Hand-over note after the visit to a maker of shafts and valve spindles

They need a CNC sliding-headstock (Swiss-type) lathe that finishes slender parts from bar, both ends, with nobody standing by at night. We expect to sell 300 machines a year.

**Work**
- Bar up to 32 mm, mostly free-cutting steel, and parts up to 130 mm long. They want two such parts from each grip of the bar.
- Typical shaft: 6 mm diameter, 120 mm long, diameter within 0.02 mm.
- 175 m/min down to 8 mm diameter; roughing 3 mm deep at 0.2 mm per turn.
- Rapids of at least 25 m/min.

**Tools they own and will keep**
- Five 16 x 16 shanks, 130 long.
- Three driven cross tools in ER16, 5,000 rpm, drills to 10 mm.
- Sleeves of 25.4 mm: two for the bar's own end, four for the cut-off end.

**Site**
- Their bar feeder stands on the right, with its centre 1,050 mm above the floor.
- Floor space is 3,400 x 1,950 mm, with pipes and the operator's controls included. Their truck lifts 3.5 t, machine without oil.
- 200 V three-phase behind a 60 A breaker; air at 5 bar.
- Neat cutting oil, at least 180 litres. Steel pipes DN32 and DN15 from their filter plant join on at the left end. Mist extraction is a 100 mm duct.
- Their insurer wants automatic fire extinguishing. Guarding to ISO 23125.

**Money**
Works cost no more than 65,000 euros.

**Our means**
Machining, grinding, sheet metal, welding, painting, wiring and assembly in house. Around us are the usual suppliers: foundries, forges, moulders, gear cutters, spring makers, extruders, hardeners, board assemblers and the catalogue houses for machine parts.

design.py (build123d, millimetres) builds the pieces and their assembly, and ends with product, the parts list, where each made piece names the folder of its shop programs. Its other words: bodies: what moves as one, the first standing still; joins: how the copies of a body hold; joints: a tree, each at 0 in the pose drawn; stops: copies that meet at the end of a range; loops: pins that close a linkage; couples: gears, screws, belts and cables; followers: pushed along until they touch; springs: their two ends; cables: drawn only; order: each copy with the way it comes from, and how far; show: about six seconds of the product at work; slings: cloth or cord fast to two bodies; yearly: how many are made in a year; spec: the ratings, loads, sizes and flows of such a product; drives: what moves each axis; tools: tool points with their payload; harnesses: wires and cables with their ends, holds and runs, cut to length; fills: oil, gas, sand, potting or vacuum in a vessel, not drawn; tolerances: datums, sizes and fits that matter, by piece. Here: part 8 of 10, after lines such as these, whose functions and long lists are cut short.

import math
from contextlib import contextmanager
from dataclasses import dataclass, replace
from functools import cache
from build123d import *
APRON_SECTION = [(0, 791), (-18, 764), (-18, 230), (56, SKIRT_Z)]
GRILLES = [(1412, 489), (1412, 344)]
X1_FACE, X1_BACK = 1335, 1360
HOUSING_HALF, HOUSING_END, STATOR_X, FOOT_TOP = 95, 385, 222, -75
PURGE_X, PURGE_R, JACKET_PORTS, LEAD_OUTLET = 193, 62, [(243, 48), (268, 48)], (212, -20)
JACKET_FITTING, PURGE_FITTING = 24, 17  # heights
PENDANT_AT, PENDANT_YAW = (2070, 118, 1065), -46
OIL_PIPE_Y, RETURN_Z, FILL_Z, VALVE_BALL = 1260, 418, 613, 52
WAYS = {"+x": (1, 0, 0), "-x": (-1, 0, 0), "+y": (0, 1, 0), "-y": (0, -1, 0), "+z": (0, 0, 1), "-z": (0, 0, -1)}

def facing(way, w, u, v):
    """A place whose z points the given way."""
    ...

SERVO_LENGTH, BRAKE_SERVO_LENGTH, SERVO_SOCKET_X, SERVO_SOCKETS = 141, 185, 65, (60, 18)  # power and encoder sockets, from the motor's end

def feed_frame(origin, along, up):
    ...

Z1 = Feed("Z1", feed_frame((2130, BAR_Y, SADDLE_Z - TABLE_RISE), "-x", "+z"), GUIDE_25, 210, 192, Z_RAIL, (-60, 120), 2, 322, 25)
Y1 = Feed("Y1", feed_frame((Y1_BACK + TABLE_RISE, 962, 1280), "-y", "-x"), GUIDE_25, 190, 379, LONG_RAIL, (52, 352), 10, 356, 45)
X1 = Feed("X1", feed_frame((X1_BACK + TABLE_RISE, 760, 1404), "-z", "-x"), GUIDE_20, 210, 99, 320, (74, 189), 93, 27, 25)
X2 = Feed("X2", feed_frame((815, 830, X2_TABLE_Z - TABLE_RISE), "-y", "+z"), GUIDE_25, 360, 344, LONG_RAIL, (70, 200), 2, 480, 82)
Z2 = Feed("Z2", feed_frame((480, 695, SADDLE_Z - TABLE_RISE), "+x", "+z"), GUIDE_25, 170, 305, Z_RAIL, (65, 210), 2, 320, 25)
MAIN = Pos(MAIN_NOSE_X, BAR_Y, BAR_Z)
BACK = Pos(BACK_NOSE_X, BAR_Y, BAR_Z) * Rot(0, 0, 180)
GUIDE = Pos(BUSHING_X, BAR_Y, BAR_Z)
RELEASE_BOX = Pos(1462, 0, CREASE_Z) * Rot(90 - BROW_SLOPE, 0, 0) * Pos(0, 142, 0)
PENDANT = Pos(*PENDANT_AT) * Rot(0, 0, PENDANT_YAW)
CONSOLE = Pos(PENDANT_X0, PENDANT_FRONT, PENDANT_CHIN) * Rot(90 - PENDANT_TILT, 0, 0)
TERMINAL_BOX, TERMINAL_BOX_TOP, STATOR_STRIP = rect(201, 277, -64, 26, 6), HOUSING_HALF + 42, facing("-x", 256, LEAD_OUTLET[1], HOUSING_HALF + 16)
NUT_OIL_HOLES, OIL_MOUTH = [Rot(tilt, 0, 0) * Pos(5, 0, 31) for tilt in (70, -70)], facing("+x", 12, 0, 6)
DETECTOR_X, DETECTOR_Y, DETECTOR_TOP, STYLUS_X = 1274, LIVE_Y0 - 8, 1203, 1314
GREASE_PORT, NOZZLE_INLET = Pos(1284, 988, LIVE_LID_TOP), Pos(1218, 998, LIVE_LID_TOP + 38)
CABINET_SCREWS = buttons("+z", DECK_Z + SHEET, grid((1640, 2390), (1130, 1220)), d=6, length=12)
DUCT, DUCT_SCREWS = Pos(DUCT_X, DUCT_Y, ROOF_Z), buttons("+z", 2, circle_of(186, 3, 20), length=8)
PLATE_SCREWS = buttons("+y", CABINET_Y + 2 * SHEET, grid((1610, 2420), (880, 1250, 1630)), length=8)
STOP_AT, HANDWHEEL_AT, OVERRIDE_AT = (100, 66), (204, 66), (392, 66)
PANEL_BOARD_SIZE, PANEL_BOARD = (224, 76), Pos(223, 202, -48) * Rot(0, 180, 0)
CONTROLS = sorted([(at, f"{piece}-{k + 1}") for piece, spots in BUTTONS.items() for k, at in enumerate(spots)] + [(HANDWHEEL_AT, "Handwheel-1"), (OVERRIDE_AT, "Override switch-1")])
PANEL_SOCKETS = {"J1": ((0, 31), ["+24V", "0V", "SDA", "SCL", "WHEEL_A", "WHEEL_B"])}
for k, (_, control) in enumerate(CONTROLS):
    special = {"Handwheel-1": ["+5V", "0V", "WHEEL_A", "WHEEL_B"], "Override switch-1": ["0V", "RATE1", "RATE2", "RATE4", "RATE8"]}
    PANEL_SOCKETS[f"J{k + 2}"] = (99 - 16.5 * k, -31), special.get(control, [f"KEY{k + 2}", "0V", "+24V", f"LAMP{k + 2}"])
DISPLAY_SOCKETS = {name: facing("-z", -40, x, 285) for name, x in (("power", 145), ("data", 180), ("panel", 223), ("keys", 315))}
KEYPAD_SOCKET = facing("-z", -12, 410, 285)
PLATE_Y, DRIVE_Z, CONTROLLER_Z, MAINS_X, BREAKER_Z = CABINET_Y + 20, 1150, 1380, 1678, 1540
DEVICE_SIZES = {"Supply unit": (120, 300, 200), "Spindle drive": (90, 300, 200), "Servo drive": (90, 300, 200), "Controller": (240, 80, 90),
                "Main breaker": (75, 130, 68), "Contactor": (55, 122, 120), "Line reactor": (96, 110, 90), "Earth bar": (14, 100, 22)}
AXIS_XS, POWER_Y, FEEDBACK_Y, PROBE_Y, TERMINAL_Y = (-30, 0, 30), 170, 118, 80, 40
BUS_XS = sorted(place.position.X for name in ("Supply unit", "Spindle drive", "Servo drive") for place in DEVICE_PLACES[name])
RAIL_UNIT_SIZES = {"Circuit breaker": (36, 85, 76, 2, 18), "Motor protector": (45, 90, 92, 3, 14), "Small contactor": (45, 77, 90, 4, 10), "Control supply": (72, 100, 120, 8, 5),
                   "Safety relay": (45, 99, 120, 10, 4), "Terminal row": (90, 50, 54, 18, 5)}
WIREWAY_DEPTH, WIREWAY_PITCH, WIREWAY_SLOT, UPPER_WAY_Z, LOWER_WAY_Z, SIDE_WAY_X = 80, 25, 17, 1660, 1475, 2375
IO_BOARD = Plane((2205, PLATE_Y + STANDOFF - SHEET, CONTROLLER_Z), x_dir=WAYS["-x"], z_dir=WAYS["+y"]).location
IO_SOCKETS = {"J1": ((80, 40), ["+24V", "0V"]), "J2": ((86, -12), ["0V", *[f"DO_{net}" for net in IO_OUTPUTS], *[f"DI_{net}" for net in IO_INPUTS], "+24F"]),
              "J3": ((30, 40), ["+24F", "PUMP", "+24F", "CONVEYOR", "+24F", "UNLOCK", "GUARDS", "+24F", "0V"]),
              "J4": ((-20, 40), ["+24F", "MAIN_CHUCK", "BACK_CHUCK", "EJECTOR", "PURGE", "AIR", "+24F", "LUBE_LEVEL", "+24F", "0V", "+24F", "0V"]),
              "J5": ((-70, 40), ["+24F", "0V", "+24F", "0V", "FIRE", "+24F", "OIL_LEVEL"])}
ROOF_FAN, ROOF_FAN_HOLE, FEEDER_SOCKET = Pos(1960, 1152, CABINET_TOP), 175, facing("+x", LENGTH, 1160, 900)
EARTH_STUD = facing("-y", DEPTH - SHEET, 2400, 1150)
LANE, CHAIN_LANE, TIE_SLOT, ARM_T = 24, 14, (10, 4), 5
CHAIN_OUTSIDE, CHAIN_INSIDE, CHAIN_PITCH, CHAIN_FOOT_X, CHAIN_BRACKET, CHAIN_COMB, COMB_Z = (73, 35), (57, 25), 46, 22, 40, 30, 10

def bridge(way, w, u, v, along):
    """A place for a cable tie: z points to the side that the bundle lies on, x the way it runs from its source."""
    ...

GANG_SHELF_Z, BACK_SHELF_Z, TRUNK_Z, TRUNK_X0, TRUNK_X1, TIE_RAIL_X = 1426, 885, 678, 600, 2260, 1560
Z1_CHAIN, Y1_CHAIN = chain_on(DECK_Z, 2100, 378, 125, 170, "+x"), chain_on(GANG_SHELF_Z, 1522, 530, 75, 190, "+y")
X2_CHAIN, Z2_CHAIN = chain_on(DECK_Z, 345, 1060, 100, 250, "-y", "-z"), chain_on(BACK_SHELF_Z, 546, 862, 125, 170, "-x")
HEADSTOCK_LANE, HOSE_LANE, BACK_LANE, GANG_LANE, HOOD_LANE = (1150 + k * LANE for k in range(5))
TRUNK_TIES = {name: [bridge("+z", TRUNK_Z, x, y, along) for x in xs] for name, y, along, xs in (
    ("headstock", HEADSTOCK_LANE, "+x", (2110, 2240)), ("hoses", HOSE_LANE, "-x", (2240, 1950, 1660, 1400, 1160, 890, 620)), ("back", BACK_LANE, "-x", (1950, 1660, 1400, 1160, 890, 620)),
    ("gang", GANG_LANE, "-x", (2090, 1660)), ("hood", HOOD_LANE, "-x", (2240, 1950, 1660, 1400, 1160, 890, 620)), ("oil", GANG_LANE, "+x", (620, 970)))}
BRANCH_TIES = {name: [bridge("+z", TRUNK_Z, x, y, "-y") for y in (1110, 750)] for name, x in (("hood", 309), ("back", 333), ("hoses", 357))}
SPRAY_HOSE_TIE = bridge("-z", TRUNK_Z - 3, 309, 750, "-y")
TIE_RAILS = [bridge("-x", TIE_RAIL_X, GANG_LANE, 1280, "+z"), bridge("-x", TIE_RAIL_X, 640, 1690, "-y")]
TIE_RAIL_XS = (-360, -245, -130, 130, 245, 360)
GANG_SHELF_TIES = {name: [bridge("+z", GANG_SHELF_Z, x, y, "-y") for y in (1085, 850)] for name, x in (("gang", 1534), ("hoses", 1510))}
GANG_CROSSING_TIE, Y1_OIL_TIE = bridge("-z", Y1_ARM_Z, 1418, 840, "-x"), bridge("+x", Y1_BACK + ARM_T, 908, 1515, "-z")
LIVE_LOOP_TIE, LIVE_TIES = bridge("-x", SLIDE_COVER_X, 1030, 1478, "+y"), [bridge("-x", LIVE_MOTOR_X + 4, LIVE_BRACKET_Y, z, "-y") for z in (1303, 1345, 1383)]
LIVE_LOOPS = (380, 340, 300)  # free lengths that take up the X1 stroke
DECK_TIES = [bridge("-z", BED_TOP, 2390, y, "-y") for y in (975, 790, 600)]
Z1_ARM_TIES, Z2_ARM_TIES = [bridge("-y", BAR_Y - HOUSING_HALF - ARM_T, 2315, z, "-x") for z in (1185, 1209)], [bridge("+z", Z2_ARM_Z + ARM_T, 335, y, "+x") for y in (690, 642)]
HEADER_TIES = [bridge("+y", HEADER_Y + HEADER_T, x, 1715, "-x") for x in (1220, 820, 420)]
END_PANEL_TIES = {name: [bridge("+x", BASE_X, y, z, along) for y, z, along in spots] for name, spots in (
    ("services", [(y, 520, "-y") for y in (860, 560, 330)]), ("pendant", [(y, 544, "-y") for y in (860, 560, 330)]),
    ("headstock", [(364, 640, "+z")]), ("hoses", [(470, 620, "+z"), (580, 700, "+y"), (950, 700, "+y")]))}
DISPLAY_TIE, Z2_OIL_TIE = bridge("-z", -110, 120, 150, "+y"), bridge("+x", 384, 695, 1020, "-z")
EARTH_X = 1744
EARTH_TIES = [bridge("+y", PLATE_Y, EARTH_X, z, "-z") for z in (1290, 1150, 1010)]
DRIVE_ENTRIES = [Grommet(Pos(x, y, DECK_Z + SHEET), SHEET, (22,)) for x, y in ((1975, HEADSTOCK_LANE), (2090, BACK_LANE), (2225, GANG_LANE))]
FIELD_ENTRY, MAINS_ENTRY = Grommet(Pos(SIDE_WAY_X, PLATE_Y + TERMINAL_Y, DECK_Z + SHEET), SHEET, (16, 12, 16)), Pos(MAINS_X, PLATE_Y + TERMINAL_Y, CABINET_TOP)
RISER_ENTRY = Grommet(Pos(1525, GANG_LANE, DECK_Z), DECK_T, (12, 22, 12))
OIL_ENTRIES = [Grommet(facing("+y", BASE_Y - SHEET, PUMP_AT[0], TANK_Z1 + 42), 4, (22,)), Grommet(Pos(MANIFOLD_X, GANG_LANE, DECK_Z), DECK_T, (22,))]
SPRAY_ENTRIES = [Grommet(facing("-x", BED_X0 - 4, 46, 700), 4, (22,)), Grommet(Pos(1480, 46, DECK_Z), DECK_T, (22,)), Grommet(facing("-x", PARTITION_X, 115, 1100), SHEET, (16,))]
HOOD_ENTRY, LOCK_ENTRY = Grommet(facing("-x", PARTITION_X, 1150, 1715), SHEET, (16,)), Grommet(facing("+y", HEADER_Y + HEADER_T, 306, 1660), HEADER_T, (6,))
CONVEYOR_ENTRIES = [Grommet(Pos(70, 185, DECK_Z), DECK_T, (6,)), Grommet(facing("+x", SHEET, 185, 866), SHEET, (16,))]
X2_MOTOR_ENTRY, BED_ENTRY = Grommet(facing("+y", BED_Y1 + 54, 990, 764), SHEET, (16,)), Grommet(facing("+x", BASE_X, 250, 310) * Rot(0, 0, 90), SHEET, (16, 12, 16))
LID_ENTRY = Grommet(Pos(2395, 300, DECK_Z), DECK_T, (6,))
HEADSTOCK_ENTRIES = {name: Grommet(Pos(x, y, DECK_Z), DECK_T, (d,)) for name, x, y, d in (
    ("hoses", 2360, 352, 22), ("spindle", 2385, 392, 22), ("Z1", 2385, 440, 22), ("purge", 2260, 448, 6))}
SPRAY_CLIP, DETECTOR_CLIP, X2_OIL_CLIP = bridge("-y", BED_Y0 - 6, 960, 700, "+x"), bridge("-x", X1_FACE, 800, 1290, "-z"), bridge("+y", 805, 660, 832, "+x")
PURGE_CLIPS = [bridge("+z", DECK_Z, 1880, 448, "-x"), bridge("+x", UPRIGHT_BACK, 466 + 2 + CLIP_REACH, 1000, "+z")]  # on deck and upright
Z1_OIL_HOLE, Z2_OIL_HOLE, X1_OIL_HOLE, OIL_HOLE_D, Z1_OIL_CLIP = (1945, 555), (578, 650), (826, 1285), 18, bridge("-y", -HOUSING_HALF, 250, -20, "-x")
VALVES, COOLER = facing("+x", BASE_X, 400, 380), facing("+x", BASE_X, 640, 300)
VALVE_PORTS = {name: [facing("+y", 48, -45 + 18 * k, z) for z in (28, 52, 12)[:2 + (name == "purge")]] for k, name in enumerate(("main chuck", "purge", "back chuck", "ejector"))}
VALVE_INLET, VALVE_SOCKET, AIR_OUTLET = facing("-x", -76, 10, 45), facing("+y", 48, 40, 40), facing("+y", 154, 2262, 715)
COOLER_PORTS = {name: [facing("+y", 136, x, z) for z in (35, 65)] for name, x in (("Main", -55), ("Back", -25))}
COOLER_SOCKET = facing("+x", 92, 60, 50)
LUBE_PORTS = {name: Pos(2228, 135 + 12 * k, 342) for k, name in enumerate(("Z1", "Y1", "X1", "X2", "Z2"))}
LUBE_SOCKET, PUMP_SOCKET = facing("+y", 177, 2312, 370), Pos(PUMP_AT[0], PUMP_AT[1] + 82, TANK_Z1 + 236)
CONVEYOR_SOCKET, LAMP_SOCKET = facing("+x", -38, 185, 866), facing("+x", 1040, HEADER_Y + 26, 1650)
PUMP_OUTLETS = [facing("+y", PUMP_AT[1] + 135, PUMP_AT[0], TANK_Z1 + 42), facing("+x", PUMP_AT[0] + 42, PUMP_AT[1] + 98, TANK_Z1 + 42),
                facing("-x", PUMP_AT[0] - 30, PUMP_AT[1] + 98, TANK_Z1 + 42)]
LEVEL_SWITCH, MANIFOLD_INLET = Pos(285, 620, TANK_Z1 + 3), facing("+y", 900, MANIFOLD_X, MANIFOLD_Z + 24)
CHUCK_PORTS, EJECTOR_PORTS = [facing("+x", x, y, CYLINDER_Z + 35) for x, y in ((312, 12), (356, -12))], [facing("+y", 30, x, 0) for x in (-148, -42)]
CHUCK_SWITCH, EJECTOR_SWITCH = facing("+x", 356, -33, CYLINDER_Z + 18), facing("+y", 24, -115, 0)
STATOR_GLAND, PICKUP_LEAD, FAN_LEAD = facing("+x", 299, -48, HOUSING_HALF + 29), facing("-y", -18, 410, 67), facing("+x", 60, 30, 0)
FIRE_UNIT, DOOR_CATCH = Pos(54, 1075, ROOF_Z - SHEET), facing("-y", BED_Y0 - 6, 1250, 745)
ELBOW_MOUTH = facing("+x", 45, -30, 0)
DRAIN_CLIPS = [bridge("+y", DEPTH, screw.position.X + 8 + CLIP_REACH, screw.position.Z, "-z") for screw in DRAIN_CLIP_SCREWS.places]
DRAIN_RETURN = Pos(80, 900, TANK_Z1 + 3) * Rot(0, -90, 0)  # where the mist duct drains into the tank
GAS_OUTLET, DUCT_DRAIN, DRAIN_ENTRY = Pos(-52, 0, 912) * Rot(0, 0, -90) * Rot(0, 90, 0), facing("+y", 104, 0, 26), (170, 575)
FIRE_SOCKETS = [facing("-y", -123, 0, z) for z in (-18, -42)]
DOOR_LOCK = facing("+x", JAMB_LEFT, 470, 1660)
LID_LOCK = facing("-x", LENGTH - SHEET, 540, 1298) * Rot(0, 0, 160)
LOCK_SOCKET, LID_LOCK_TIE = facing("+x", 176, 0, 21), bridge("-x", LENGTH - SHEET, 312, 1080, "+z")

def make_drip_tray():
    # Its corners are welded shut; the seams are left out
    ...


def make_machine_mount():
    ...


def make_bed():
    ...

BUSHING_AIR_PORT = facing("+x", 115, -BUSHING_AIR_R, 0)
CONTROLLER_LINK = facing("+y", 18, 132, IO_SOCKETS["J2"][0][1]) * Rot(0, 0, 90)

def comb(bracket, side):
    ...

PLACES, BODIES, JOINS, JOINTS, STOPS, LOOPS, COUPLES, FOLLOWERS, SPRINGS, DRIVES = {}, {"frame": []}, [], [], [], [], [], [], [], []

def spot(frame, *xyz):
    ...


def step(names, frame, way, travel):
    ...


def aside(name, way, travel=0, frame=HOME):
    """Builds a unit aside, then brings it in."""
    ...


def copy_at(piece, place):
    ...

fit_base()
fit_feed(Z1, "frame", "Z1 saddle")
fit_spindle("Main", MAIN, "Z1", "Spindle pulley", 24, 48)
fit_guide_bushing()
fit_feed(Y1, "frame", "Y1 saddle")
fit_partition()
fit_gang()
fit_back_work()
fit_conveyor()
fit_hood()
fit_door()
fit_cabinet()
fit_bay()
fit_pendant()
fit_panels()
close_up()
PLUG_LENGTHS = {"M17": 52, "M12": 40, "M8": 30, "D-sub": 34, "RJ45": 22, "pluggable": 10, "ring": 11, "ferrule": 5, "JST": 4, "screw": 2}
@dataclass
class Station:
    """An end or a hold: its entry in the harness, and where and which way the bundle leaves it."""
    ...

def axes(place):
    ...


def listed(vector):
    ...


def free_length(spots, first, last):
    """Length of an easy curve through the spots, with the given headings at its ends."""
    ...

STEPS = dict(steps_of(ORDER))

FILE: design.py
class Harness:
    """It is laid after the copy named, or else after the last of its pieces; what comes later is plugged or tied as soon as it is there."""

    def __init__(self, name, after=None):
        self.name, self.after, self.ends, self.holds, self.runs, self.wires, self.cables = name, after, {}, {}, [], [], []
        HARNESSES.append(self)

    def end(self, name, on, by, place, pitch=None, exit=None, **more):
        """The place's z is the way out, and its x the row of pins."""
        at, row, out = axes(place)
        row = out.cross(Vector(WAYS[exit])) if exit else row
        entry = {"on": on, "by": by, "at": listed(at), "out": listed(out), "row": listed(row), "pitch": pitch, "exit": exit and list(WAYS[exit]), **more}
        length, way = PLUG_LENGTHS.get(by.split()[0], 0), Vector(WAYS[exit]) if exit else out
        self.ends[name] = Station({key: value for key, value in entry.items() if value}, at + out * length + (way - out) * min(length, 10), way)
        return name

    def strip(self, at, way):
        """Where a cable's jacket ends."""
        self.ends["strip"] = Station({"by": "strip", "at": at, "along": list(WAYS[way])}, Vector(at), Vector(WAYS[way]))
        return "strip"

    def socket(self, board, reference, place, **more):
        at, _, out = axes(place)
        self.ends[reference] = Station({"board": board, "ref": reference, "out": listed(out), **more}, at, out)
        return reference

    def hold(self, entry, at, along, lift=None):
        name = f"h{len(self.holds) + 1}"
        self.holds[name] = Station(entry, Vector(at), Vector(along), lift)
        return name

    def tie(self, on, place, aside=0):
        return self.hold({"tie": on}, *axes(place * Pos(0, aside, 0)))

    def ties(self, on, places):
        return [self.tie(on, place) for place in places]

    def clip(self, by, place, d):
        return self.hold({"by": by}, *axes(place * Pos(0, 0, d / 2 + 1))[:2])

    def through(self, grommet, way, lane=0):
        return self.hold({"by": grommet.copy}, (grommet.place * Pos(0, grommet.lanes[lane], 0)).position, WAYS[way])

    def fork(self, at, way):
        return self.hold({}, at, WAYS[way])

    def run(self, first, *rest, **more):
        """Between two stations may stand points to lead the bundle by, and a length if it isn't that of the easy curve."""
        between = []
        for item in rest:
            if isinstance(item, str):
                self.runs.append((first, item, between, more))
                first, between = item, []
            else:
                between.append(item)
        return first

    def chain(self, first, chain, lane, *lead):
        """Leads on to a drag chain's standing end and through it; lane 1 is on the side of the chain's y."""
        combs = [(chain.copies[0], comb(chain.head, -lane)), (chain.copies[1], comb(chain.foot, lane))]
        (near, entry), far = combs if chain.copies[0] in BODIES["frame"] else combs[::-1]
        return self.run(self.run(first, *lead, self.tie(near, entry * Rot(0, 0, 180))), self.tie(*far), chain=True)

    def cable(self, kind, a, b, *cores, pins=None):
        """A core is (net, colour, amps). Cores take the pins in turn, unless pins gives them at both ends."""
        pins = pins or [range(1, len(cores) + 1)] * 2
        cores = [[net, str(p), str(q), colour, amps] for (net, colour, amps), p, q in zip(cores, *pins)]
        self.cables.append({"kind": kind[0], "d": kind[1], "from": a, "to": b, **({"cores": cores} if cores else {})})

    def wire(self, size, amps, *links):
        self.wires += [[*link.split(), size, amps] for link in links]

    def beyond(self, name):
        return {name}.union(*[self.beyond(b) for a, b, *_ in self.runs if a == name])

    def passing(self, name):
        return sorted(cable["d"] for cable in self.cables if (cable["to"] in self.beyond(name)) != (cable["from"] in self.beyond(name)))

    def across(self, name):
        ds = self.passing(name)
        return max(1.2 * math.hypot(*ds) * (len(ds) > 2), sum(ds[-2:]))

    def entry(self):
        stations, runs = self.ends | self.holds, []
        paths = [station.steps for station in stations.values() if station.steps]
        depth = next((k for k, steps in enumerate(zip(*paths)) if len(set(steps)) > 1), 0)
        laid = (STEPS[self.after] if self.after else max(paths))[depth]
        for station in stations.values():
            if station.steps and station.steps[depth] > laid:
                station.entry["after"] = station.steps[depth][1]
        at = {name: station.at + (station.lift * self.across(name) / 2 if station.lift else Vector()) for name, station in stations.items()}
        along = {name: station.along for name, station in stations.items()}
        for a, b, between, more in self.runs:
            points, lengths = [Vector(item) for item in between if not isinstance(item, int)], [item for item in between if isinstance(item, int)]
            if more.get("chain"):
                along[b], step = -along[b], at[b] - at[a]
                lengths = [round(abs(step.dot(along[a])) + math.pi * abs(step.Z) / 2 + 2 * (CHAIN_FOOT_X + CHAIN_BRACKET) + CHAIN_COMB)]
            elif "in" in more or "dressed" in more:
                lengths = [0]
            lengths = lengths or [free_length([at[a], *points, at[b]], stations[a].along, stations[b].along * (-1 if "out" in stations[b].entry else 1))]
            cover = {"cover": "ties"} if not more and b in self.holds and a in self.holds and len(self.passing(b)) > 2 else {}
            runs.append({"via": [a, *lengths, *map(listed, points), b], **cover, **more})
        holds = {name: {**station.entry, "at": listed(at[name]), "along": listed(along[name])} for name, station in self.holds.items()}
        entry = {"name": self.name, "after": laid[1], "ends": {name: end.entry for name, end in self.ends.items()}, "holds": holds, "runs": runs, "wires": self.wires, "cables": self.cables}
        return {key: value for key, value in entry.items() if value}


# Cables and hoses: kind and diameter; then their cores
MAIN_CABLE, BACK_CABLE = ("6x4 screened orange drag chain cable", 12.5), ("6x2.5 screened orange drag chain cable", 11)
SERVO_CABLE, BRAKE_CABLE, FEEDBACK_CABLE = ("4x1 screened orange drag chain cable", 7.5), ("6x1 screened orange drag chain cable", 8.5), ("6x0.25 screened green drag chain cable", 6.1)
PROBE_CABLE, DATA_CABLE = ("2x0.25 drag chain cable", 4), ("Cat6 screened green patch cable", 5.5)
MAINS_CABLE, SWITCH_CABLE = ("4x10 black cable", 16.6), ("3x0.25 drag chain cable", 4.4)
PAIR, QUAD, CORES_3, CORES_4, CORES_6 = ("2x0.5 grey cable", 4), ("4x0.5 grey cable", 5.5), ("3x0.75 grey cable", 5.8), ("4x0.75 grey cable", 6), ("6x0.5 grey cable", 6)
AIR_4, AIR_6, AIR_8, OIL_4, OIL_8 = ("PU hose 4x2.5 blue", 4), ("PU hose 6x4 blue", 6), ("PU hose 8x5.5 blue", 8), ("PA tube 4x2.5 yellow", 4), ("PU hose 8x5.5 black", 8)
DC = [("+24V", "brown", 1), ("0V", "blue", 1)]
FEEDER_SIGNALS = ["+24V", "0V", "FEEDER_READY", "FEEDER_SHUT", "BAR_END", "CHUCK_OPEN", "BAR_CHANGE", "FEED_ENABLE"]
FEEDBACK = [("+5V", "red", 0.15), ("0V", "blue", 0.15), ("SD+", "green", 0.02), ("SD-", "yellow", 0.02), ("RQ+", "grey", 0.02), ("RQ-", "pink", 0.02)]
THERMISTOR, BRAKE, EARTH = [("TH1", "white 0.5 mm2", 0.01), ("TH2", "white 0.5 mm2", 0.01)], [("BRAKE+", "white", 0.8), ("BRAKE-", "blue", 0.8)], ("PE", "green-yellow", 0)
HARNESSES = []


def phases(name, amps):
    return [(f"{name}_{phase}".upper(), colour, amps) for phase, colour in zip("UVW", ("brown", "black", "grey"))] + [EARTH]


def single_phase(name, amps):
    return [(f"{name}1", "brown", amps), (f"{name}2", "black", amps), EARTH]


def signals(nets, amps=0.05):
    return [(net, colour, amps) for net, colour in zip(nets.split(), ("brown", "blue", "white", "black", "grey", "pink"))]


def from_pin(first, other=1):
    return range(first, 19), range(other, 19)


def terminals(copy, side, x=0, y=TERMINAL_Y):
    """A place on the top (side 1) or underside (-1) of a cabinet unit."""
    piece, number = copy.rsplit("-", 1)
    return PLACES[piece][int(number) - 1] * facing("+z" if side > 0 else "-z", side * (DEVICE_SIZES | RAIL_UNIT_SIZES)[piece][1] / 2, x, y)


def io_socket(harness, reference):
    x, y = IO_SOCKETS[reference][0]
    return harness.socket("IO board-1", reference, IO_BOARD * facing("+y", y, x, 5.5))


def rail_ties(harness, rail, lane, count=None):
    return harness.ties(f"Tie rail-{rail + 1}", [TIE_RAILS[rail] * Pos(x, lane * LANE) for x in TIE_RAIL_XS[:count]])


def drive_outlets(harness, entry, name, drive, x):
    for end, by, y in (("power", "ferrule", POWER_Y), ("feedback", "D-sub 9", FEEDBACK_Y)):
        harness.run(harness.end(f"{name} {end}", drive, by, terminals(drive, -1, x, y) * Rot(0, 0, 90), 8 * (by == "ferrule"), keyed="marked", fitted_in_place=True), entry)


def wire_servo(harness, entry, name, drive, axis, motor, forks, exit=None, slack=((), ())):
    piece, number = motor.rsplit("-", 1)
    brake = piece.startswith("Brake")
    drive_outlets(harness, entry, name, drive, AXIS_XS[axis])
    for end, z, fork, lead in zip(("motor", "encoder"), SERVO_SOCKETS, forks, slack):
        place = PLACES[piece][int(number) - 1] * facing("+x", SERVO_SOCKET_X, 0, z - (BRAKE_SERVO_LENGTH if brake else SERVO_LENGTH))
        harness.run(fork, *lead, harness.end(f"{name} {end}", motor, "M17", place, exit=exit, keyed="coded inserts", fitted_in_place=True))
    harness.cable(BRAKE_CABLE if brake else SERVO_CABLE, f"{name} power", f"{name} motor", *phases(name, 6), *BRAKE * brake)
    harness.cable(FEEDBACK_CABLE, f"{name} feedback", f"{name} encoder", *FEEDBACK)


def wire_switches(harness, entry, name, number, x, fork, cylinder, lead, kind, nets):
    """A cylinder's end switches report to the inputs of a spindle drive; the cycle waits for them."""
    drive, cores = f"Spindle drive-{number}", signals(nets)
    harness.run(harness.end(f"{name} input", drive, f"pluggable 3.81 {len(cores)}", terminals(drive, -1, x, PROBE_Y), fitted_in_place=True), entry)
    harness.cable(kind, f"{name} input", harness.run(fork, harness.end(f"{name} switches", cylinder, "lead", lead)), *cores)


def wire_spindle(harness, entry, name, number, frame, fork, kind, amps, *lead):
    drive_outlets(harness, entry, name, f"Spindle drive-{number}", 0)
    harness.run(fork, harness.end(f"{name} stator", f"Terminal box-{number}", "screw", frame * STATOR_GLAND))
    harness.run(fork, *lead, harness.end(f"{name} pickup", f"Encoder pickup-{number}", "lead", frame * PICKUP_LEAD))
    harness.cable(kind, f"{name} power", f"{name} stator", *phases(name, amps), *THERMISTOR)
    harness.cable(FEEDBACK_CABLE, f"{name} feedback", f"{name} pickup", *FEEDBACK)
    wire_switches(harness, entry, "chuck", number, 25, fork, f"Chuck cylinder-{number}", frame * CHUCK_SWITCH, SWITCH_CABLE, "+24V OPEN SHUT")
    leads = Harness(f"Leads of the {name} stator")
    leads.run(leads.end("winding", f"{name.title()} stator-1", "lead", frame * Pos(*LEAD_OUTLET, 70)), spot(frame, *LEAD_OUTLET, STATOR_STRIP.position.Z),
              leads.end("strip", f"Terminal box-{number}", "ferrule", frame * STATOR_STRIP, 8), dressed=True)
    leads.wire("2.5 mm2 black silicone", amps, *[f"{net} winding.{k} strip.{k}" for k, (net, *_) in enumerate(phases(name, amps)[:3], 1)])
    leads.wire("2.5 mm2 green-yellow silicone", 0, "PE winding.4 strip.4")
    leads.wire("AWG24 white PTFE", 0.01, "TH1 winding.5 strip.5", "TH2 winding.6 strip.6")


def wire_headstock():
    h = Harness("Headstock", "Z1 arm-1")
    entry = h.through(DRIVE_ENTRIES[0], "-z")
    deck = h.run(entry, *h.ties("Cable trunk-1", TRUNK_TIES["headstock"]), *h.ties("Right deck-1", DECK_TIES))
    servo, spindle = (h.run(deck, h.through(HEADSTOCK_ENTRIES[name], "+z")) for name in ("Z1", "spindle"))
    wire_servo(h, entry, "Z1", "Servo drive-1", 0, "Servo case-1", (servo, servo))
    arm = h.run(h.chain(spindle, Z1_CHAIN, 1), h.tie("Z1 arm-1", Z1_ARM_TIES[0]))
    wire_spindle(h, entry, "main", 1, MAIN, arm, MAIN_CABLE, 18)


def wire_back_spindle():
    h = Harness("Back spindle", "Chain R100-1")
    entry, trunk = h.through(DRIVE_ENTRIES[1], "-z"), h.ties("Cable trunk-1", TRUNK_TIES["back"])
    tray = h.run(entry, *trunk, (400, BACK_LANE - 4, TRUNK_Z + 14), *h.ties("Branch tray-1", BRANCH_TIES["back"]))
    bay = h.run(trunk[3], h.through(X2_MOTOR_ENTRY, "-y"))
    wire_servo(h, entry, "X2", "Servo drive-1", 1, "Servo case-4", (bay, bay))
    shelf = h.chain(tray, X2_CHAIN, 1, 230)
    wire_servo(h, entry, "Z2", "Servo drive-1", 2, "Servo case-5", (shelf, shelf))
    chain = h.chain(shelf, Z2_CHAIN, 1)
    arm = h.run(chain, h.tie("Z2 arm-1", Z2_ARM_TIES[0]))
    wire_switches(h, entry, "ejector", 2, -25, chain, "Ejector cylinder-1", PLACES["Ejector cylinder"][0] * EJECTOR_SWITCH, PROBE_CABLE, "+24V EJECTOR_BACK")
    wire_spindle(h, entry, "back", 2, BACK, arm, BACK_CABLE, 11, (540, 692, 1135))


def wire_gang():
    h = Harness("Gang", "Live bracket-1")
    entry, drive = h.through(DRIVE_ENTRIES[2], "-z"), "Servo drive-2"
    riser = rail_ties(h, 0, 0, 4)
    top = h.run(entry, *h.ties("Cable trunk-1", TRUNK_TIES["gang"]), h.through(RISER_ENTRY, "+z", 1), *riser)
    wire_servo(h, entry, "Y1", drive, 0, "Servo case-2", (top, top), slack=[[(1548, y, 1475), (1500, y, 1510), (1464, y, 1470)] for y in (1205, 1230)])
    arm = h.chain(h.run(riser[2], (1547, 1212, 1330), *h.ties("Gang shelf-1", GANG_SHELF_TIES["gang"])), Y1_CHAIN, -1)
    wire_servo(h, entry, "X1", drive, 1, "Brake servo case-1", (arm, arm), "+y", [[(1525, 850, 1635)], [(1530, 870, 1650)]])
    loop = h.run(arm, h.tie("Y1 arm-1", GANG_CROSSING_TIE, 6), h.tie("Rear slide cover-1", LIVE_LOOP_TIE, 6))
    *plugs, probe = [h.run(loop, length, h.tie("Live bracket-1", tie)) for length, tie in zip(LIVE_LOOPS, LIVE_TIES)]
    wire_servo(h, entry, "live", drive, 2, "Servo case-3", plugs)
    h.run(h.end("probe", drive, "pluggable 3.81 2", terminals(drive, -1, 15, PROBE_Y)), entry)
    h.run(probe, (1254, 1000, 1383), (1294, 890, 1378), (1320, 815, 1345), h.clip("Clip 4-1", DETECTOR_CLIP, 4), (1303, 811, 1248),
          h.end("detector", "Breakage detector-1", "lead", Pos(DETECTOR_X, DETECTOR_Y, DETECTOR_TOP)))
    h.cable(PROBE_CABLE, "probe", "detector", *signals("+24V STUB"))


def field_end(harness, name, row, x):
    return harness.end(name, f"Terminal row-{row}", "ferrule", terminals(f"Terminal row-{row}", -1, x), 5)


def leave_cabinet(harness, lane, *ends):
    """Gathers the ends in the lower wireway, and leads them down the side one and through the floor."""
    y = FIELD_ENTRY.place.position.Y + FIELD_ENTRY.lanes[lane]
    fork = harness.fork((SIDE_WAY_X, y, 1000), "-z")
    for end in ends:
        at = harness.ends[end].at
        harness.run(end, (at.X, at.Y, LOWER_WAY_Z), (SIDE_WAY_X, y, LOWER_WAY_Z), fork, **{"in": "Side wireway-1"})
    return harness.run(fork, harness.through(FIELD_ENTRY, "-z", lane), **{"in": "Side wireway-1"})


def wire_hood_and_tank():
    h = Harness("Hood and tank", "Conveyor hatch-1")
    motors, guard, board = field_end(h, "motors", 1, -25), field_end(h, "guard", 2, 30), io_socket(h, "J5")
    trunk, tray, header = h.ties("Cable trunk-1", TRUNK_TIES["hood"]), h.ties("Branch tray-1", BRANCH_TIES["hood"]), h.ties("Header-1", HEADER_TIES)
    h.run(leave_cabinet(h, 2, motors, guard, board), (SIDE_WAY_X - 15, 1190, TRUNK_Z + 20), *trunk, (380, HOOD_LANE - 15, TRUNK_Z + 12), *tray)
    h.run(tray[0], (300, 1010, 730), (235, 935, 720), h.end("pump", "Coolant pump-1", "screw", PUMP_SOCKET))
    h.run(tray[1], (286, 690, 680), (280, 630, 580), h.end("level", "Level switch-1", "lead", LEVEL_SWITCH * Pos(0, 0, 20)))
    h.run(tray[1], h.through(CONVEYOR_ENTRIES[0], "+z"), h.through(CONVEYOR_ENTRIES[1], "-x"), h.end("conveyor", "Conveyor motor-1", "screw", CONVEYOR_SOCKET))
    top = h.run(trunk[2], h.through(RISER_ENTRY, "+z", 2), *rail_ties(h, 0, 1), h.through(HOOD_ENTRY, "-x"))
    h.run(top, *header, h.end("fire", "Fire unit-1", "screw", FIRE_UNIT * FIRE_SOCKETS[0]))
    h.run(header[0], h.end("lamp", "Machine lamp-1", "screw", LAMP_SOCKET))
    h.run(header[2], (325, 800, 1680), h.through(LOCK_ENTRY, "-y"), h.end("lock", "Door lock-1", "M12 8", DOOR_LOCK * LOCK_SOCKET, fitted_in_place=True))
    h.run(header[2], h.end("release", "Fire unit-1", "screw", FIRE_UNIT * FIRE_SOCKETS[1]))
    h.run(top, 245, *rail_ties(h, 1, 0), (1535, 205, 1695), (1455, 135, 1670), (1450, 95, 1560), h.end("button", "Release box-1", "screw", RELEASE_BOX * facing("-z", 0, 0, 30)))
    h.cable(CORES_4, motors, "pump", *phases("pump", 2.2))
    h.cable(CORES_3, motors, "conveyor", *single_phase("BELT", 0.3), pins=from_pin(5))
    h.cable(CORES_6, guard, "lock", *signals("GUARD1M GUARD1B GUARD2M GUARD2B +24F UNLOCK", 0.15))
    h.cable(PAIR, board, "lamp", *signals("+24F 0V", 0.5))
    h.cable(CORES_3, board, "fire", *signals("+24F 0V FIRE"), pins=from_pin(3))
    h.cable(PAIR, board, "level", *signals("+24F OIL_LEVEL"), pins=from_pin(6))
    h.cable(PAIR, "button", "release", *signals("+24F RELEASE"))

    h = Harness("Extinguisher")
    h.run(h.end("unit", "Fire unit-1", "screw", FIRE_UNIT * Pos(0, 0, 10)), (35, 1045, 1800), (-18, 1050, 1770), (-30, 1090, 1690), (-60, 1105, 1648), (-85, 1135, 1670), (-90, 1150, 1720),
          h.end("valve", "Gas valve-1", "lead", PLACES["Gas valve"][0] * facing("-y", -36, 0, 912)))
    h.cable(("2x1 grey cable", 7), "unit", "valve", *signals("DISCHARGE 0V", 0.5))


def wire_services():
    h = Harness("Services", "Bay lid-1")
    pumps, guard, board, panel = field_end(h, "pumps", 1, 25), field_end(h, "guard", 2, 0), io_socket(h, "J4"), h.ties("End panel-1", END_PANEL_TIES["services"])
    floor = leave_cabinet(h, 0, pumps, guard, board)
    bed = h.run(floor, *panel, (2250, 262, 370), h.through(BED_ENTRY, "-x", 1))
    h.run(panel[2], (2290, 265, 600), h.through(LID_ENTRY, "+z"), h.tie("Bay end wall-1", LID_LOCK_TIE), h.end("lid", "Door lock-2", "M12 8", LID_LOCK * LOCK_SOCKET, fitted_in_place=True))
    h.run(panel[0], h.end("cooler", "Oil cooler-1", "screw", COOLER * COOLER_SOCKET))
    h.run(panel[1], h.end("valves", "Valve terminal-1", "M12 8", VALVES * VALVE_SOCKET))
    h.run(panel[2], h.end("lubricator", "Lubricator-1", "screw", LUBE_SOCKET))
    window = h.run(bed, (1700, 250, 285), h.fork((1510, 110, 400), "-y"), cover="spiral")
    for k, (x, z) in enumerate(GRILLES):
        h.cable(PAIR, board, h.run(window, h.end(f"fan {k + 1}", f"Fan-{k + 1}", "lead", Pos(x, APRON_SECTION[1][0], z) * FAN_LEAD)), *signals("+24F 0V", 0.25), pins=from_pin(9 + 2 * k))
    h.cable(CORES_3, pumps, "cooler", *single_phase("AUX", 0.9))
    h.cable(CORES_3, pumps, "lubricator", *single_phase("AUX", 0.05), pins=from_pin(4))
    h.cable(PAIR, board, "lubricator", *signals("+24F LUBE_LEVEL"), pins=from_pin(7, 4))
    h.cable(CORES_6, board, "valves", *signals("+24F MAIN_CHUCK BACK_CHUCK EJECTOR PURGE AIR"))
    h.cable(CORES_6, guard, "lid", *signals("GUARD1A GUARD1M GUARD2A GUARD2M +24F UNLOCK", 0.15))


def wire_pendant():
    h, face = Harness("Pendant", "Pendant hub-1"), PENDANT * CONSOLE
    row, cnc = field_end(h, "row", 2, -30), h.end("cnc", "Controller-1", "RJ45", terminals("Controller-1", 1, 75), fitted_in_place=True)
    bed = h.run(leave_cabinet(h, 1, row, cnc), *h.ties("End panel-1", END_PANEL_TIES["pendant"]), (2262, 232, 385), h.through(BED_ENTRY, "-x", 2))
    inside = h.run(bed, (*PENDANT_AT[:2], 660), PENDANT_AT, h.tie("Display-1", face * DISPLAY_TIE))
    h.run(inside, h.end("power", "Display-1", "pluggable 5.08 2", face * DISPLAY_SOCKETS["power"], fitted_in_place=True))
    h.run(inside, h.end("data", "Display-1", "RJ45", face * DISPLAY_SOCKETS["data"]))
    h.run(inside, spot(face, 85, 190, -118), spot(face, 60, 140, -118), h.end("stop", "Emergency stop-1", "ferrule", face * facing("-z", -43.5, *STOP_AT), 4))
    h.cable(PAIR, row, "power", *DC)
    h.cable(QUAD, row, "stop", *signals("STOP1A STOP1B STOP2A STOP2B"), pins=from_pin(3))
    h.cable(DATA_CABLE, cnc, "data")

    leads = [("J1", "Display-1", "JST XH 6", DISPLAY_SOCKETS["panel"])]
    leads += [(f"J{k + 2}", control, "solder", facing("-z", -32 if "button" in control else -30, *at)) for k, (at, control) in enumerate(CONTROLS)]
    for k, (reference, control, by, place) in enumerate(leads):
        h, (at, nets) = Harness(f"Lead of {control}", f"White button-{len(PLACES['White button'])}"), PANEL_SOCKETS[reference]
        socket, depth = PANEL_BOARD * Pos(*at), -76 - 5 * (k % 3)
        h.run(h.socket("Panel board-1", reference, face * socket, keyed="marked"), *[spot(face, p.position.X, p.position.Y, depth) for p in (socket, place)],
              h.end("far", control, by, face * place, 3 * (by == "solder")), dressed=True)
        h.wire("AWG24 blue", 0.3 if k == 0 else 0.02, *[f"{net} {reference}.{pin} far.{pin}" for pin, net in enumerate(nets, 1)])
    h, sockets = Harness("Keypad lead"), (DISPLAY_SOCKETS["keys"], KEYPAD_SOCKET)
    h.run(h.end("a", "Display-1", "JST XH 4", face * sockets[0]), *[spot(face, p.position.X, p.position.Y, -66) for p in sockets],
          h.end("b", "Key mat-1", "JST XH 4", face * sockets[1]), dressed=True)
    h.wire("AWG24 blue", 0.1, *[f"{net} a.{pin} b.{pin}" for pin, net in enumerate(("+24V", "0V", "DATA", "CLOCK"), 1)])


def earth_terminal(z):
    return PLACES["Earth bar"][0] * facing("+x", 7, 11, z) * Rot(0, 0, 90)


def earth_ties(harness, aside):
    return [harness.hold({"tie": "Mounting plate-1"}, tie.position + Vector(aside, 4, 0), WAYS["-z"]) for tie in EARTH_TIES]

def wire_mains():
    y, lines = PLATE_Y + TERMINAL_Y, lambda net, a, b: [f"{net}{k} {a}.{k} {b}.{k}" for k in (1, 2, 3)]
    h = Harness("Mains inlet")
    inlet = h.run(h.end("works", None, "open", MAINS_ENTRY * facing("-z", 60, 0, 0)), h.hold({"by": "Mains gland-1"}, spot(MAINS_ENTRY, 0, 0, 12), WAYS["-z"]),
                  h.strip(spot(MAINS_ENTRY, 0, 0, -14), "-z"))
    h.cable(MAINS_CABLE, "works", inlet, ("L1", "brown", 36), ("L2", "black", 36), ("L3", "grey", 36), EARTH)
    h.run(inlet, h.end("breaker", "Main breaker-1", "ferrule", terminals("Main breaker-1", 1), 25), dressed=True)
    h.run(inlet, (MAINS_X, y, 1660), (EARTH_X - 5, PLATE_Y + 3, 1660), *earth_ties(h, -5), (EARTH_X - 5, PLATE_Y + 11, 955),
          h.end("bar", "Earth bar-1", "ferrule", earth_terminal(40)), dressed=True)
    h.wire("10 mm2 black 600 V", 36, *lines("L", inlet, "breaker"))
    h.wire("10 mm2 green-yellow", 0, "PE strip.4 bar.1")

    for net, upper, lower in (("L", "Main breaker-1", "Contactor-1"), ("SWITCHED", "Contactor-1", "Line reactor-1")):
        h = Harness(f"Feed of {lower}")
        h.run(h.end("a", upper, "ferrule", terminals(upper, -1), 17), h.end("b", lower, "ferrule", terminals(lower, 1), 17), dressed=True)
        h.wire("10 mm2 black 600 V", 32, *lines(net, "a", "b"))
    h = Harness("Feed of Supply unit-1")
    h.run(h.end("a", "Line reactor-1", "ferrule", terminals("Line reactor-1", -1), 17), (MAINS_X, y, 930), (BUS_XS[0], PLATE_Y + FEEDBACK_Y, 930),
          h.end("b", "Supply unit-1", "ferrule", terminals("Supply unit-1", -1, 0, FEEDBACK_Y), 17), dressed=True)
    h.wire("10 mm2 black 600 V", 32, *lines("LINE", "a", "b"))

    # The drives are earthed at the supply unit and through the plate; the second bond reaches decks, bed and covers
    floor, screw = CABINET_SCREWS.places[0].position, copy_at("Button screw M6x12", CABINET_SCREWS.places[0])
    for name, z, points, end in (("Earth of the drives", -24, [(BUS_XS[0], PLATE_Y + 11, 891), (BUS_XS[0], PLATE_Y + POWER_Y, 891)],
                                  ("Supply unit-1", "ferrule", terminals("Supply unit-1", -1, 0, POWER_Y))),
                                 ("Earth of the frame", -40, [(1730, PLATE_Y + 11, 875), (1730, floor.Y, floor.Z + 5)], (screw, "ring M6", feed_frame(floor, "+z", "+x")))):
        h = Harness(name)
        h.run(h.end("bar", "Earth bar-1", "ferrule", earth_terminal(z)), *points, h.end("far", *end), dressed=True)
        h.wire("10 mm2 green-yellow", 0, "PE bar.1 far.1")
    h, plate = Harness("Earth of the door"), PLATE_SCREWS.places[4]
    h.run(h.end("plate", copy_at("Button screw M5x8", plate), "ring M5", feed_frame(plate.position, "+y", "-z")), 440, (2425, 1060, 1130), (2425, 1200, 1050),
          h.end("stud", "Earth stud-1", "ring M6", feed_frame(spot(EARTH_STUD, 0, 0, 3), "-y", "-z")))
    h.wire("4 mm2 green-yellow flex", 0, "PE plate.1 stud.1")


def wire_drive_bus():
    """Data, 24 V and both channels of safe torque off go from drive to drive."""
    drives = ["Supply unit-1", "Spindle drive-1", "Servo drive-1", "Spindle drive-2", "Servo drive-2"]
    outlets = [PLACES["Controller"][0] * facing("+y", DEVICE_SIZES["Controller"][2], -105, 0)] + [terminals(drive, 1, 10, POWER_Y) for drive in drives]
    for source, outlet, drive in zip(["Controller-1"] + drives, outlets, drives):
        h = Harness(f"Bus to {drive}")
        h.run(h.end("out", source, "RJ45", outlet, keyed="marked"), h.end("in", drive, "RJ45", terminals(drive, 1, -10, POWER_Y), keyed="marked"))
        h.cable(DATA_CABLE, "out", "in")


RAIL_MARKS = {"F1": "Circuit breaker-1", "F2": "Circuit breaker-2", "Q2": "Motor protector-1", "K2": "Small contactor-1", "K3": "Small contactor-2", "G1": "Control supply-1",
              "K9": "Safety relay-1", "X1": "Terminal row-1", "X2": "Terminal row-2"}


def rail_ends(harness, marks, side):
    units = {mark: RAIL_MARKS[mark] for mark in marks.split()}
    return [harness.end(mark + "tb"[side < 0], unit, "ferrule", terminals(unit, side), RAIL_UNIT_SIZES[unit[:-2]][4]) for mark, unit in units.items()]


def fill_wireway(harness, duct, z, ends, branches=slice(None)):
    """A bundle along a cross wireway with a branch to each end; gives its breakouts from left to right."""
    forks = {x: harness.fork((x + 14, PLATE_Y + TERMINAL_Y, z), "+x") for x in sorted({round(harness.ends[end].at.X) for end in ends})[branches]}
    harness.run(*forks.values(), **{"in": duct})
    for end in ends:
        at = harness.ends[end].at
        harness.run(end, (at.X, at.Y, z), forks[min(forks, key=lambda x: abs(x - at.X))], dressed=True)
    return list(forks.values())


def wire_controls():
    y, side, left = PLATE_Y + TERMINAL_Y, SIDE_WAY_X - 16, MAINS_X + 58
    h = Harness("Control feed")
    upper = fill_wireway(h, "Cross wireway-1", UPPER_WAY_Z, rail_ends(h, "F1 F2 Q2", 1), slice(-1))
    h.run(h.end("Q1", "Main breaker-1", "ferrule", terminals("Main breaker-1", -1, 0, 58), 17), (MAINS_X, y + 18, 1450), (left, y + 18, 1450), (left, y, UPPER_WAY_Z), upper[0], dressed=True)
    h.wire("2.5 mm2 black 600 V", 5, "L1 Q1.1 Q2t.1", "L2 Q1.2 Q2t.2", "L3 Q1.3 Q2t.3", "L1 Q2t.1 F1t.1", "L2 Q2t.2 F2t.1", "L2 F2t.1 F1t.2", "L3 Q2t.3 F2t.2")

    h = Harness("IO link")
    h.run(h.socket("IO board-1", "J2", IO_BOARD * Pos(*IO_SOCKETS["J2"][0], 10), exit=list(WAYS["-x"])),
          h.end("cnc", "Controller-1", "IDC 2x7", PLACES["Controller"][0] * CONTROLLER_LINK, exit="+x"), dressed=True)
    h.cables.append({"kind": "ribbon 14-way", "from": "J2", "to": "cnc", "amps": 0.02})

    h = Harness("Controls")
    upper = fill_wireway(h, "Cross wireway-1", UPPER_WAY_Z, rail_ends(h, "K2 K3 G1 K9 X1 X2", 1), slice(1, None))
    sockets = [h.end("cnc", "Controller-1", "pluggable 5.08 2", terminals("Controller-1", 1, -25)), h.end("port", "Controller-1", "pluggable 3.81 8", terminals("Controller-1", 1, 25)),
               io_socket(h, "J1"), io_socket(h, "J3")]
    lower = fill_wireway(h, "Cross wireway-2", LOWER_WAY_Z, rail_ends(h, "F1 F2 Q2 K2 K3 G1 K9", -1) + sockets)
    corner = h.run(upper[-1], (side, y, UPPER_WAY_Z), h.fork((side, y, LOWER_WAY_Z + 50), "-z"), dressed=True)
    h.run(corner, (side, y, LOWER_WAY_Z), lower[-1], **{"in": "Cross wireway-2"})
    h.run(corner, (side, y, 1010), (2420, y, 1010), (2420, 1115, 1010), (2395, 1160, 900), h.end("feeder", "Feeder socket-1", "solder", FEEDER_SOCKET * facing("-z", -15, 0, 0), 1.5),
          **{"in": "Side wireway-1"})
    h.run(upper[2], (2030, y + 55, UPPER_WAY_Z), h.end("fan", "Roof fan-1", "lead", ROOF_FAN * facing("-z", -14, 82, 0)), dressed=True)
    down = h.run(lower[0], (left, y, LOWER_WAY_Z), h.fork((left, y, 1445), "-z"), dressed=True)
    h.run(down, (left, y, 1420), (MAINS_X, y + 40, 1420), h.end("K1", "Contactor-1", "ferrule", terminals("Contactor-1", 1, 0, 80), 10), dressed=True)
    h.run(down, (left, y, 1335), (1790, y + 70, 1335), h.end("A1", "Supply unit-1", "pluggable 3.81 4", terminals("Supply unit-1", 1, -40, 110)), dressed=True)
    h.run(down, (left, y, 1400), (EARTH_X + 5, PLATE_Y + 4, 1320), *earth_ties(h, 5), (EARTH_X + 5, PLATE_Y + 11, 923),
          h.end("PE", "Earth bar-1", "ferrule", earth_terminal(8), 8), dressed=True)

    # 200 V: control supply, coolant pump, conveyor, oil cooler and lubricator
    h.wire("1 mm2 black 600 V", 2.2, "CONTROL1 F1b.1 G1b.1", "CONTROL2 F1b.2 G1b.2", *[f"MOTOR{k} Q2b.{k} K2t.{k}" for k in (1, 2, 3)], "PUMP_U K2b.1 X1t.1",
           "PUMP_V K2b.2 X1t.2", "PUMP_W K2b.3 X1t.3",
           *[link for k in (1, 2) for link in (f"AUX{k} F2b.{k} K3t.{k}", f"BELT{k} K3b.{k} X1t.{4 + k}", f"AUX{k} F2b.{k} X1t.{10 + k}", f"AUX{k} K3t.{k} X1t.{13 + k}")])
    h.wire("1.5 mm2 green-yellow", 0, "PE PE.1 G1b.3", "PE PE.2 X1t.4", "PE PE.2 X1t.7", "PE PE.3 X1t.13", "PE PE.3 X1t.16")
    # 24 V, and the coils that the board switches
    h.wire("0.75 mm2 blue", 2.5, "+24V G1t.1 cnc.1", "0V G1t.5 cnc.2", "+24V G1t.2 J1.1", "0V G1t.6 J1.2", "+24V G1t.3 A1.1", "0V G1t.7 A1.2")
    h.wire("0.5 mm2 blue", 1, "+24V G1t.4 X2t.1", "0V G1t.8 X2t.2", "+24V G1t.4 K9t.1", "0V G1t.8 K9t.2", "0V G1t.7 K1.2")
    h.wire("0.5 mm2 blue", 0.2, "+24F J3.1 K2t.4", "PUMP J3.2 K2b.4", "+24F J3.3 K3t.4", "CONVEYOR J3.4 K3b.4", "GUARDS K9b.6 J3.7",
           *[link for k in (11, 17) for link in (f"+24F J3.5 X2t.{k}", f"UNLOCK J3.6 X2t.{k + 1}")])
    h.wire("0.5 mm2 blue", 0.75, "+24F J3.8 fan.1", "0V J3.9 fan.2")
    h.wire("0.25 mm2 blue", 0.05, *[f"{net} port.{pin} feeder.{pin}" for pin, net in enumerate(FEEDER_SIGNALS, 1)])
    # Safety: the stop button on two channels, lid and door in series on two; torque off at once, the contactor after braking
    h.wire("0.5 mm2 blue", 0.05, "STOP1A K9t.3 X2t.3", "STOP1B K9t.4 X2t.4", "STOP2A K9t.5 X2t.5", "STOP2B K9t.6 X2t.6", "GUARD1A K9t.7 X2t.7", "GUARD1B K9t.8 X2t.14",
           "GUARD2A K9t.9 X2t.9", "GUARD2B K9t.10 X2t.16",
           "GUARD1M K9b.7 X2t.8", "GUARD1M K9b.7 X2t.13", "GUARD2M K9b.8 X2t.10", "GUARD2M K9b.8 X2t.15", "STO1 K9b.1 A1.3", "STO2 K9b.2 A1.4", "POWER_ON K9b.3 K1.1",
           "MIRROR1 K9b.4 K1.3", "MIRROR2 K9b.5 K1.4")


def lay_hose(harness, kind, name, source, first, last, *lead, to):
    """A hose from a port of a service unit into the bundle, and out of it to a port of what it serves."""
    harness.run(harness.end(f"{name} feed", source[0], "fitting", source[1]), *source[2:], first)
    harness.cable(kind, f"{name} feed", harness.run(last, *lead, harness.end(name, to[0], "fitting", to[1])))


def lay_oil(harness, feed, first, last, *lead):
    number = list(LUBE_PORTS).index(feed.name)
    below = harness.holds[first].at + Vector(30, -70, -95 + 5 * number)
    lay_hose(harness, OIL_4, f"{feed.name} oil", ("Lubricator-1", LUBE_PORTS[feed.name], below), first, last, *lead, to=(f"Oil inlet-{number + 1}", PLACES["Oil inlet"][number] * OIL_MOUTH))


def lay_spindle_hoses(harness, which, number, frame, first, last, lead, *round_arm):
    over_box = [spot(frame, x, y, z) for x, y, z in ((350, -28, 172), (280, -14, 166), (240, -4, 148), (206, 0, 146))]
    for k in range(2):
        lay_hose(harness, AIR_6, f"chuck {k + 1}", ("Valve terminal-1", VALVES * VALVE_PORTS[f"{which.lower()} chuck"][k]), first, last, *round_arm,
                 to=(f"Chuck cylinder-{number}", frame * CHUCK_PORTS[k]))
        fitting = 2 * (number - 1) + k
        lay_hose(harness, OIL_8, f"jacket {k + 1}", ("Oil cooler-1", COOLER * COOLER_PORTS[which][k]), first, last, spot(frame, *lead),
                 to=(f"Jacket fitting-{fitting + 1}", PLACES["Jacket fitting"][fitting] * Pos(0, 0, JACKET_FITTING)))
    lay_hose(harness, AIR_4, "purge", ("Valve terminal-1", VALVES * VALVE_PORTS["purge"][number - 1]), first, last, *over_box,
             to=(f"Purge fitting-{2 * number - 1}", frame * Pos(PURGE_X, 0, HOUSING_HALF + PURGE_FITTING)))


def lay_hoses():
    h = Harness("Headstock hoses", "Oil inlet-1")
    first = h.tie("End panel-1", END_PANEL_TIES["headstock"][0])
    arm = h.run(h.chain(h.run(first, h.through(HEADSTOCK_ENTRIES["hoses"], "+z")), Z1_CHAIN, -1), h.tie("Z1 arm-1", Z1_ARM_TIES[1]))
    lay_spindle_hoses(h, "Main", 1, MAIN, first, arm, (320, 10, 200), (2250, 525, 1220))
    deck, upright = (h.clip(copy_at("Clip 4", clip), clip, 4) for clip in PURGE_CLIPS)
    h.run(first, h.through(HEADSTOCK_ENTRIES["purge"], "+z"), deck, (1690, 452, 840), upright)
    lay_hose(h, AIR_4, "bushing purge", ("Valve terminal-1", VALVES * VALVE_PORTS["purge"][2]), first, upright, (1600, 492, 1045), (1510, 500, 1050),
             (1490, 535, 1050), to=("Purge fitting-2", GUIDE * BUSHING_AIR_PORT * Pos(0, 0, PURGE_FITTING)))
    lay_oil(h, Z1, first, h.run(arm, (2225, 508, 1130), (2140, 512, 1045), h.clip("Clip 4-3", MAIN * Z1_OIL_CLIP, 4)), (1975, 522, 1015), (1940, 551, 958), (1948, 556, 933),
            (1970, 562, 923), (2012, 570, 924))

    h = Harness("Slide hoses", "Oil inlet-2")
    first, *panel = h.ties("End panel-1", END_PANEL_TIES["hoses"])
    trunk, branch = h.ties("Cable trunk-1", TRUNK_TIES["hoses"]), h.ties("Branch tray-1", BRANCH_TIES["hoses"])
    tray = h.run(first, *panel, (2315, 1120, 665), *trunk, (410, HOSE_LANE + 4, TRUNK_Z + 14), *branch)
    shelf = h.chain(tray, X2_CHAIN, -1, 230)
    chain = h.chain(shelf, Z2_CHAIN, -1)
    arm = h.run(chain, h.tie("Z2 arm-1", Z2_ARM_TIES[1]))
    lay_spindle_hoses(h, "Back", 2, BACK, first, arm, (330, 50, 170))
    for k, port in enumerate(EJECTOR_PORTS):
        lay_hose(h, AIR_4, f"ejector {k + 1}", ("Valve terminal-1", VALVES * VALVE_PORTS["ejector"][k]), first, chain, to=("Ejector cylinder-1", PLACES["Ejector cylinder"][0] * port))
    lay_oil(h, Z2, first, h.run(arm, (384, 656, 1182), (400, 682, 1125), h.tie("Ejector bracket-1", Z2_OIL_TIE)), (415, 690, 972), (520, 668, 968), (566, 650, 962), (578, 652, 933))
    lay_oil(h, X2, first, h.run(shelf, (335, 850, 920), (380, 835, 855), (585, 814, 830), h.clip("Clip 4-2", X2_OIL_CLIP, 4)), (720, 816, 822), (742, 802, 803), (746, 760, 798), (770, 734, 798))
    gang = h.run(trunk[2], h.through(RISER_ENTRY, "+z", 0), *rail_ties(h, 0, -1, 3), (1545, 1188, 1340), *h.ties("Gang shelf-1", GANG_SHELF_TIES["hoses"]))
    gang = h.chain(gang, Y1_CHAIN, 1)
    lay_oil(h, Y1, first, h.run(gang, h.tie("Y1 arm-1", Y1_OIL_TIE)), (1443, 904, 1445), (1441, 846, 1405), (1445, 842, 1335))
    loop = h.run(gang, h.tie("Y1 arm-1", GANG_CROSSING_TIE, -7), h.tie("Rear slide cover-1", LIVE_LOOP_TIE, -7), LIVE_LOOPS[2], h.tie("Live bracket-1", LIVE_TIES[2], 8))
    lay_oil(h, X1, first, loop, (1254, 1020, 1388), (1296, 890, 1380), (1306, 838, 1310), (X1_FACE, *X1_OIL_HOLE), (1368, 827, 1277), (1373, 826, 1248), (1368, 805, 1219))
    pump = h.run(branch[0], (340, 1020, 725), (200, 985, 700), (110, 950, 480), (112, 930, 375), h.end("pump", "Coolant pump-1", "fitting", PUMP_OUTLETS[2]))
    h.cable(OIL_8, pump, h.run(loop, (1228, 1003, 1355), h.end("nozzles", "Nozzle block-1", "fitting", NOZZLE_INLET)))

    h = Harness("Air feed")
    h.cable(AIR_8, "a", h.run(h.end("a", "Air unit-1", "fitting", AIR_OUTLET), h.end("b", "Valve terminal-1", "fitting", VALVES * VALVE_INLET)))
    h = Harness("Manifold hose")
    h.run(h.end("a", "Coolant pump-1", "fitting", PUMP_OUTLETS[0]), h.through(OIL_ENTRIES[0], "+y"), (290, 1245, 342), (410, 1245, 350), (490, 1235, 440), (520, 1226, 610),
          *h.ties("Cable trunk-1", TRUNK_TIES["oil"]), h.through(OIL_ENTRIES[1], "+z"),
          h.end("b", "Hose tail-1", "fitting", MANIFOLD_INLET * Pos(0, 0, 42)))
    h.cable(("NBR hose 22x16 black", 22), "a", "b")
    h = Harness("Spray bar hose")
    h.run(h.end("a", "Coolant pump-1", "fitting", PUMP_OUTLETS[1]), h.tie("Branch tray-1", SPRAY_HOSE_TIE), (385, 150, 690), h.through(SPRAY_ENTRIES[0], "+x"),
          h.clip("Clip 16-1", SPRAY_CLIP, 16), (1300, 50, 700), (1390, 48, 704),
          h.through(SPRAY_ENTRIES[1], "+z"), h.through(SPRAY_ENTRIES[2], "-x"), h.end("b", "Hose elbow-1", "fitting", PLACES["Hose elbow"][0] * ELBOW_MOUTH))
    h.cable(("NBR hose 16x10 black", 16), "a", "b")

    h = Harness("Discharge hose")
    h.run(h.end("a", "Hose elbow-2", "fitting", PLACES["Hose elbow"][1] * ELBOW_MOUTH), (-170, 1200, 1540), (-150, 1125, 1455), (-95, 1075, 1438), (-40, 1064, 1480),
          h.end("b", "Gas tee-1", "fitting", PLACES["Gas tee"][0] * facing("-z", -72, 0, 0)))
    h.cable(("NBR hose 14x6 black", 14), "a", "b")
    h, (x, z) = Harness("Mist drain hose", "Rear wall-1"), DRAIN_ENTRY  # its loop is a trap
    under_pipe = h.tie("Fill pipe-1", bridge("-z", FILL_Z - 10.7, 70, OIL_PIPE_Y, "+x"))
    clips = [h.clip(copy_at("Clip 16", clip), clip, 16) for clip in DRAIN_CLIPS[::-1]]
    h.run(h.end("a", "Mist duct-1", "fitting", DUCT * DUCT_DRAIN), (135, 1295, 1768), *clips, (-40, 1320, 690), (-108, 1330, 550), (-70, 1300, 510), under_pipe,
          (x - 20, 1230, z), (x, 1130, z), (115, 1000, 560), (82, 915, 470), h.end("b", "Drain tail-1", "fitting", DRAIN_RETURN * facing("+x", 36, 0, 0)))
    h.cable(("NBR hose 16x12 black", 16), "a", "b")


wire_mains()
wire_drive_bus()
wire_controls()
wire_headstock()
wire_back_spindle()
wire_gang()
wire_hood_and_tank()
wire_services()
wire_pendant()
lay_hoses()


def copies(places, piece):
    return [place * piece for place in places]


if __name__ == "__main__":
    assembly = Compound(children=[
        *copies(PLACES["Drip tray"], make_drip_tray()),  # Drip tray
        *copies(PLACES["Machine mount"], make_machine_mount()),  # Machine mount
        *copies(PLACES["Bed"], make_bed()),  # Bed
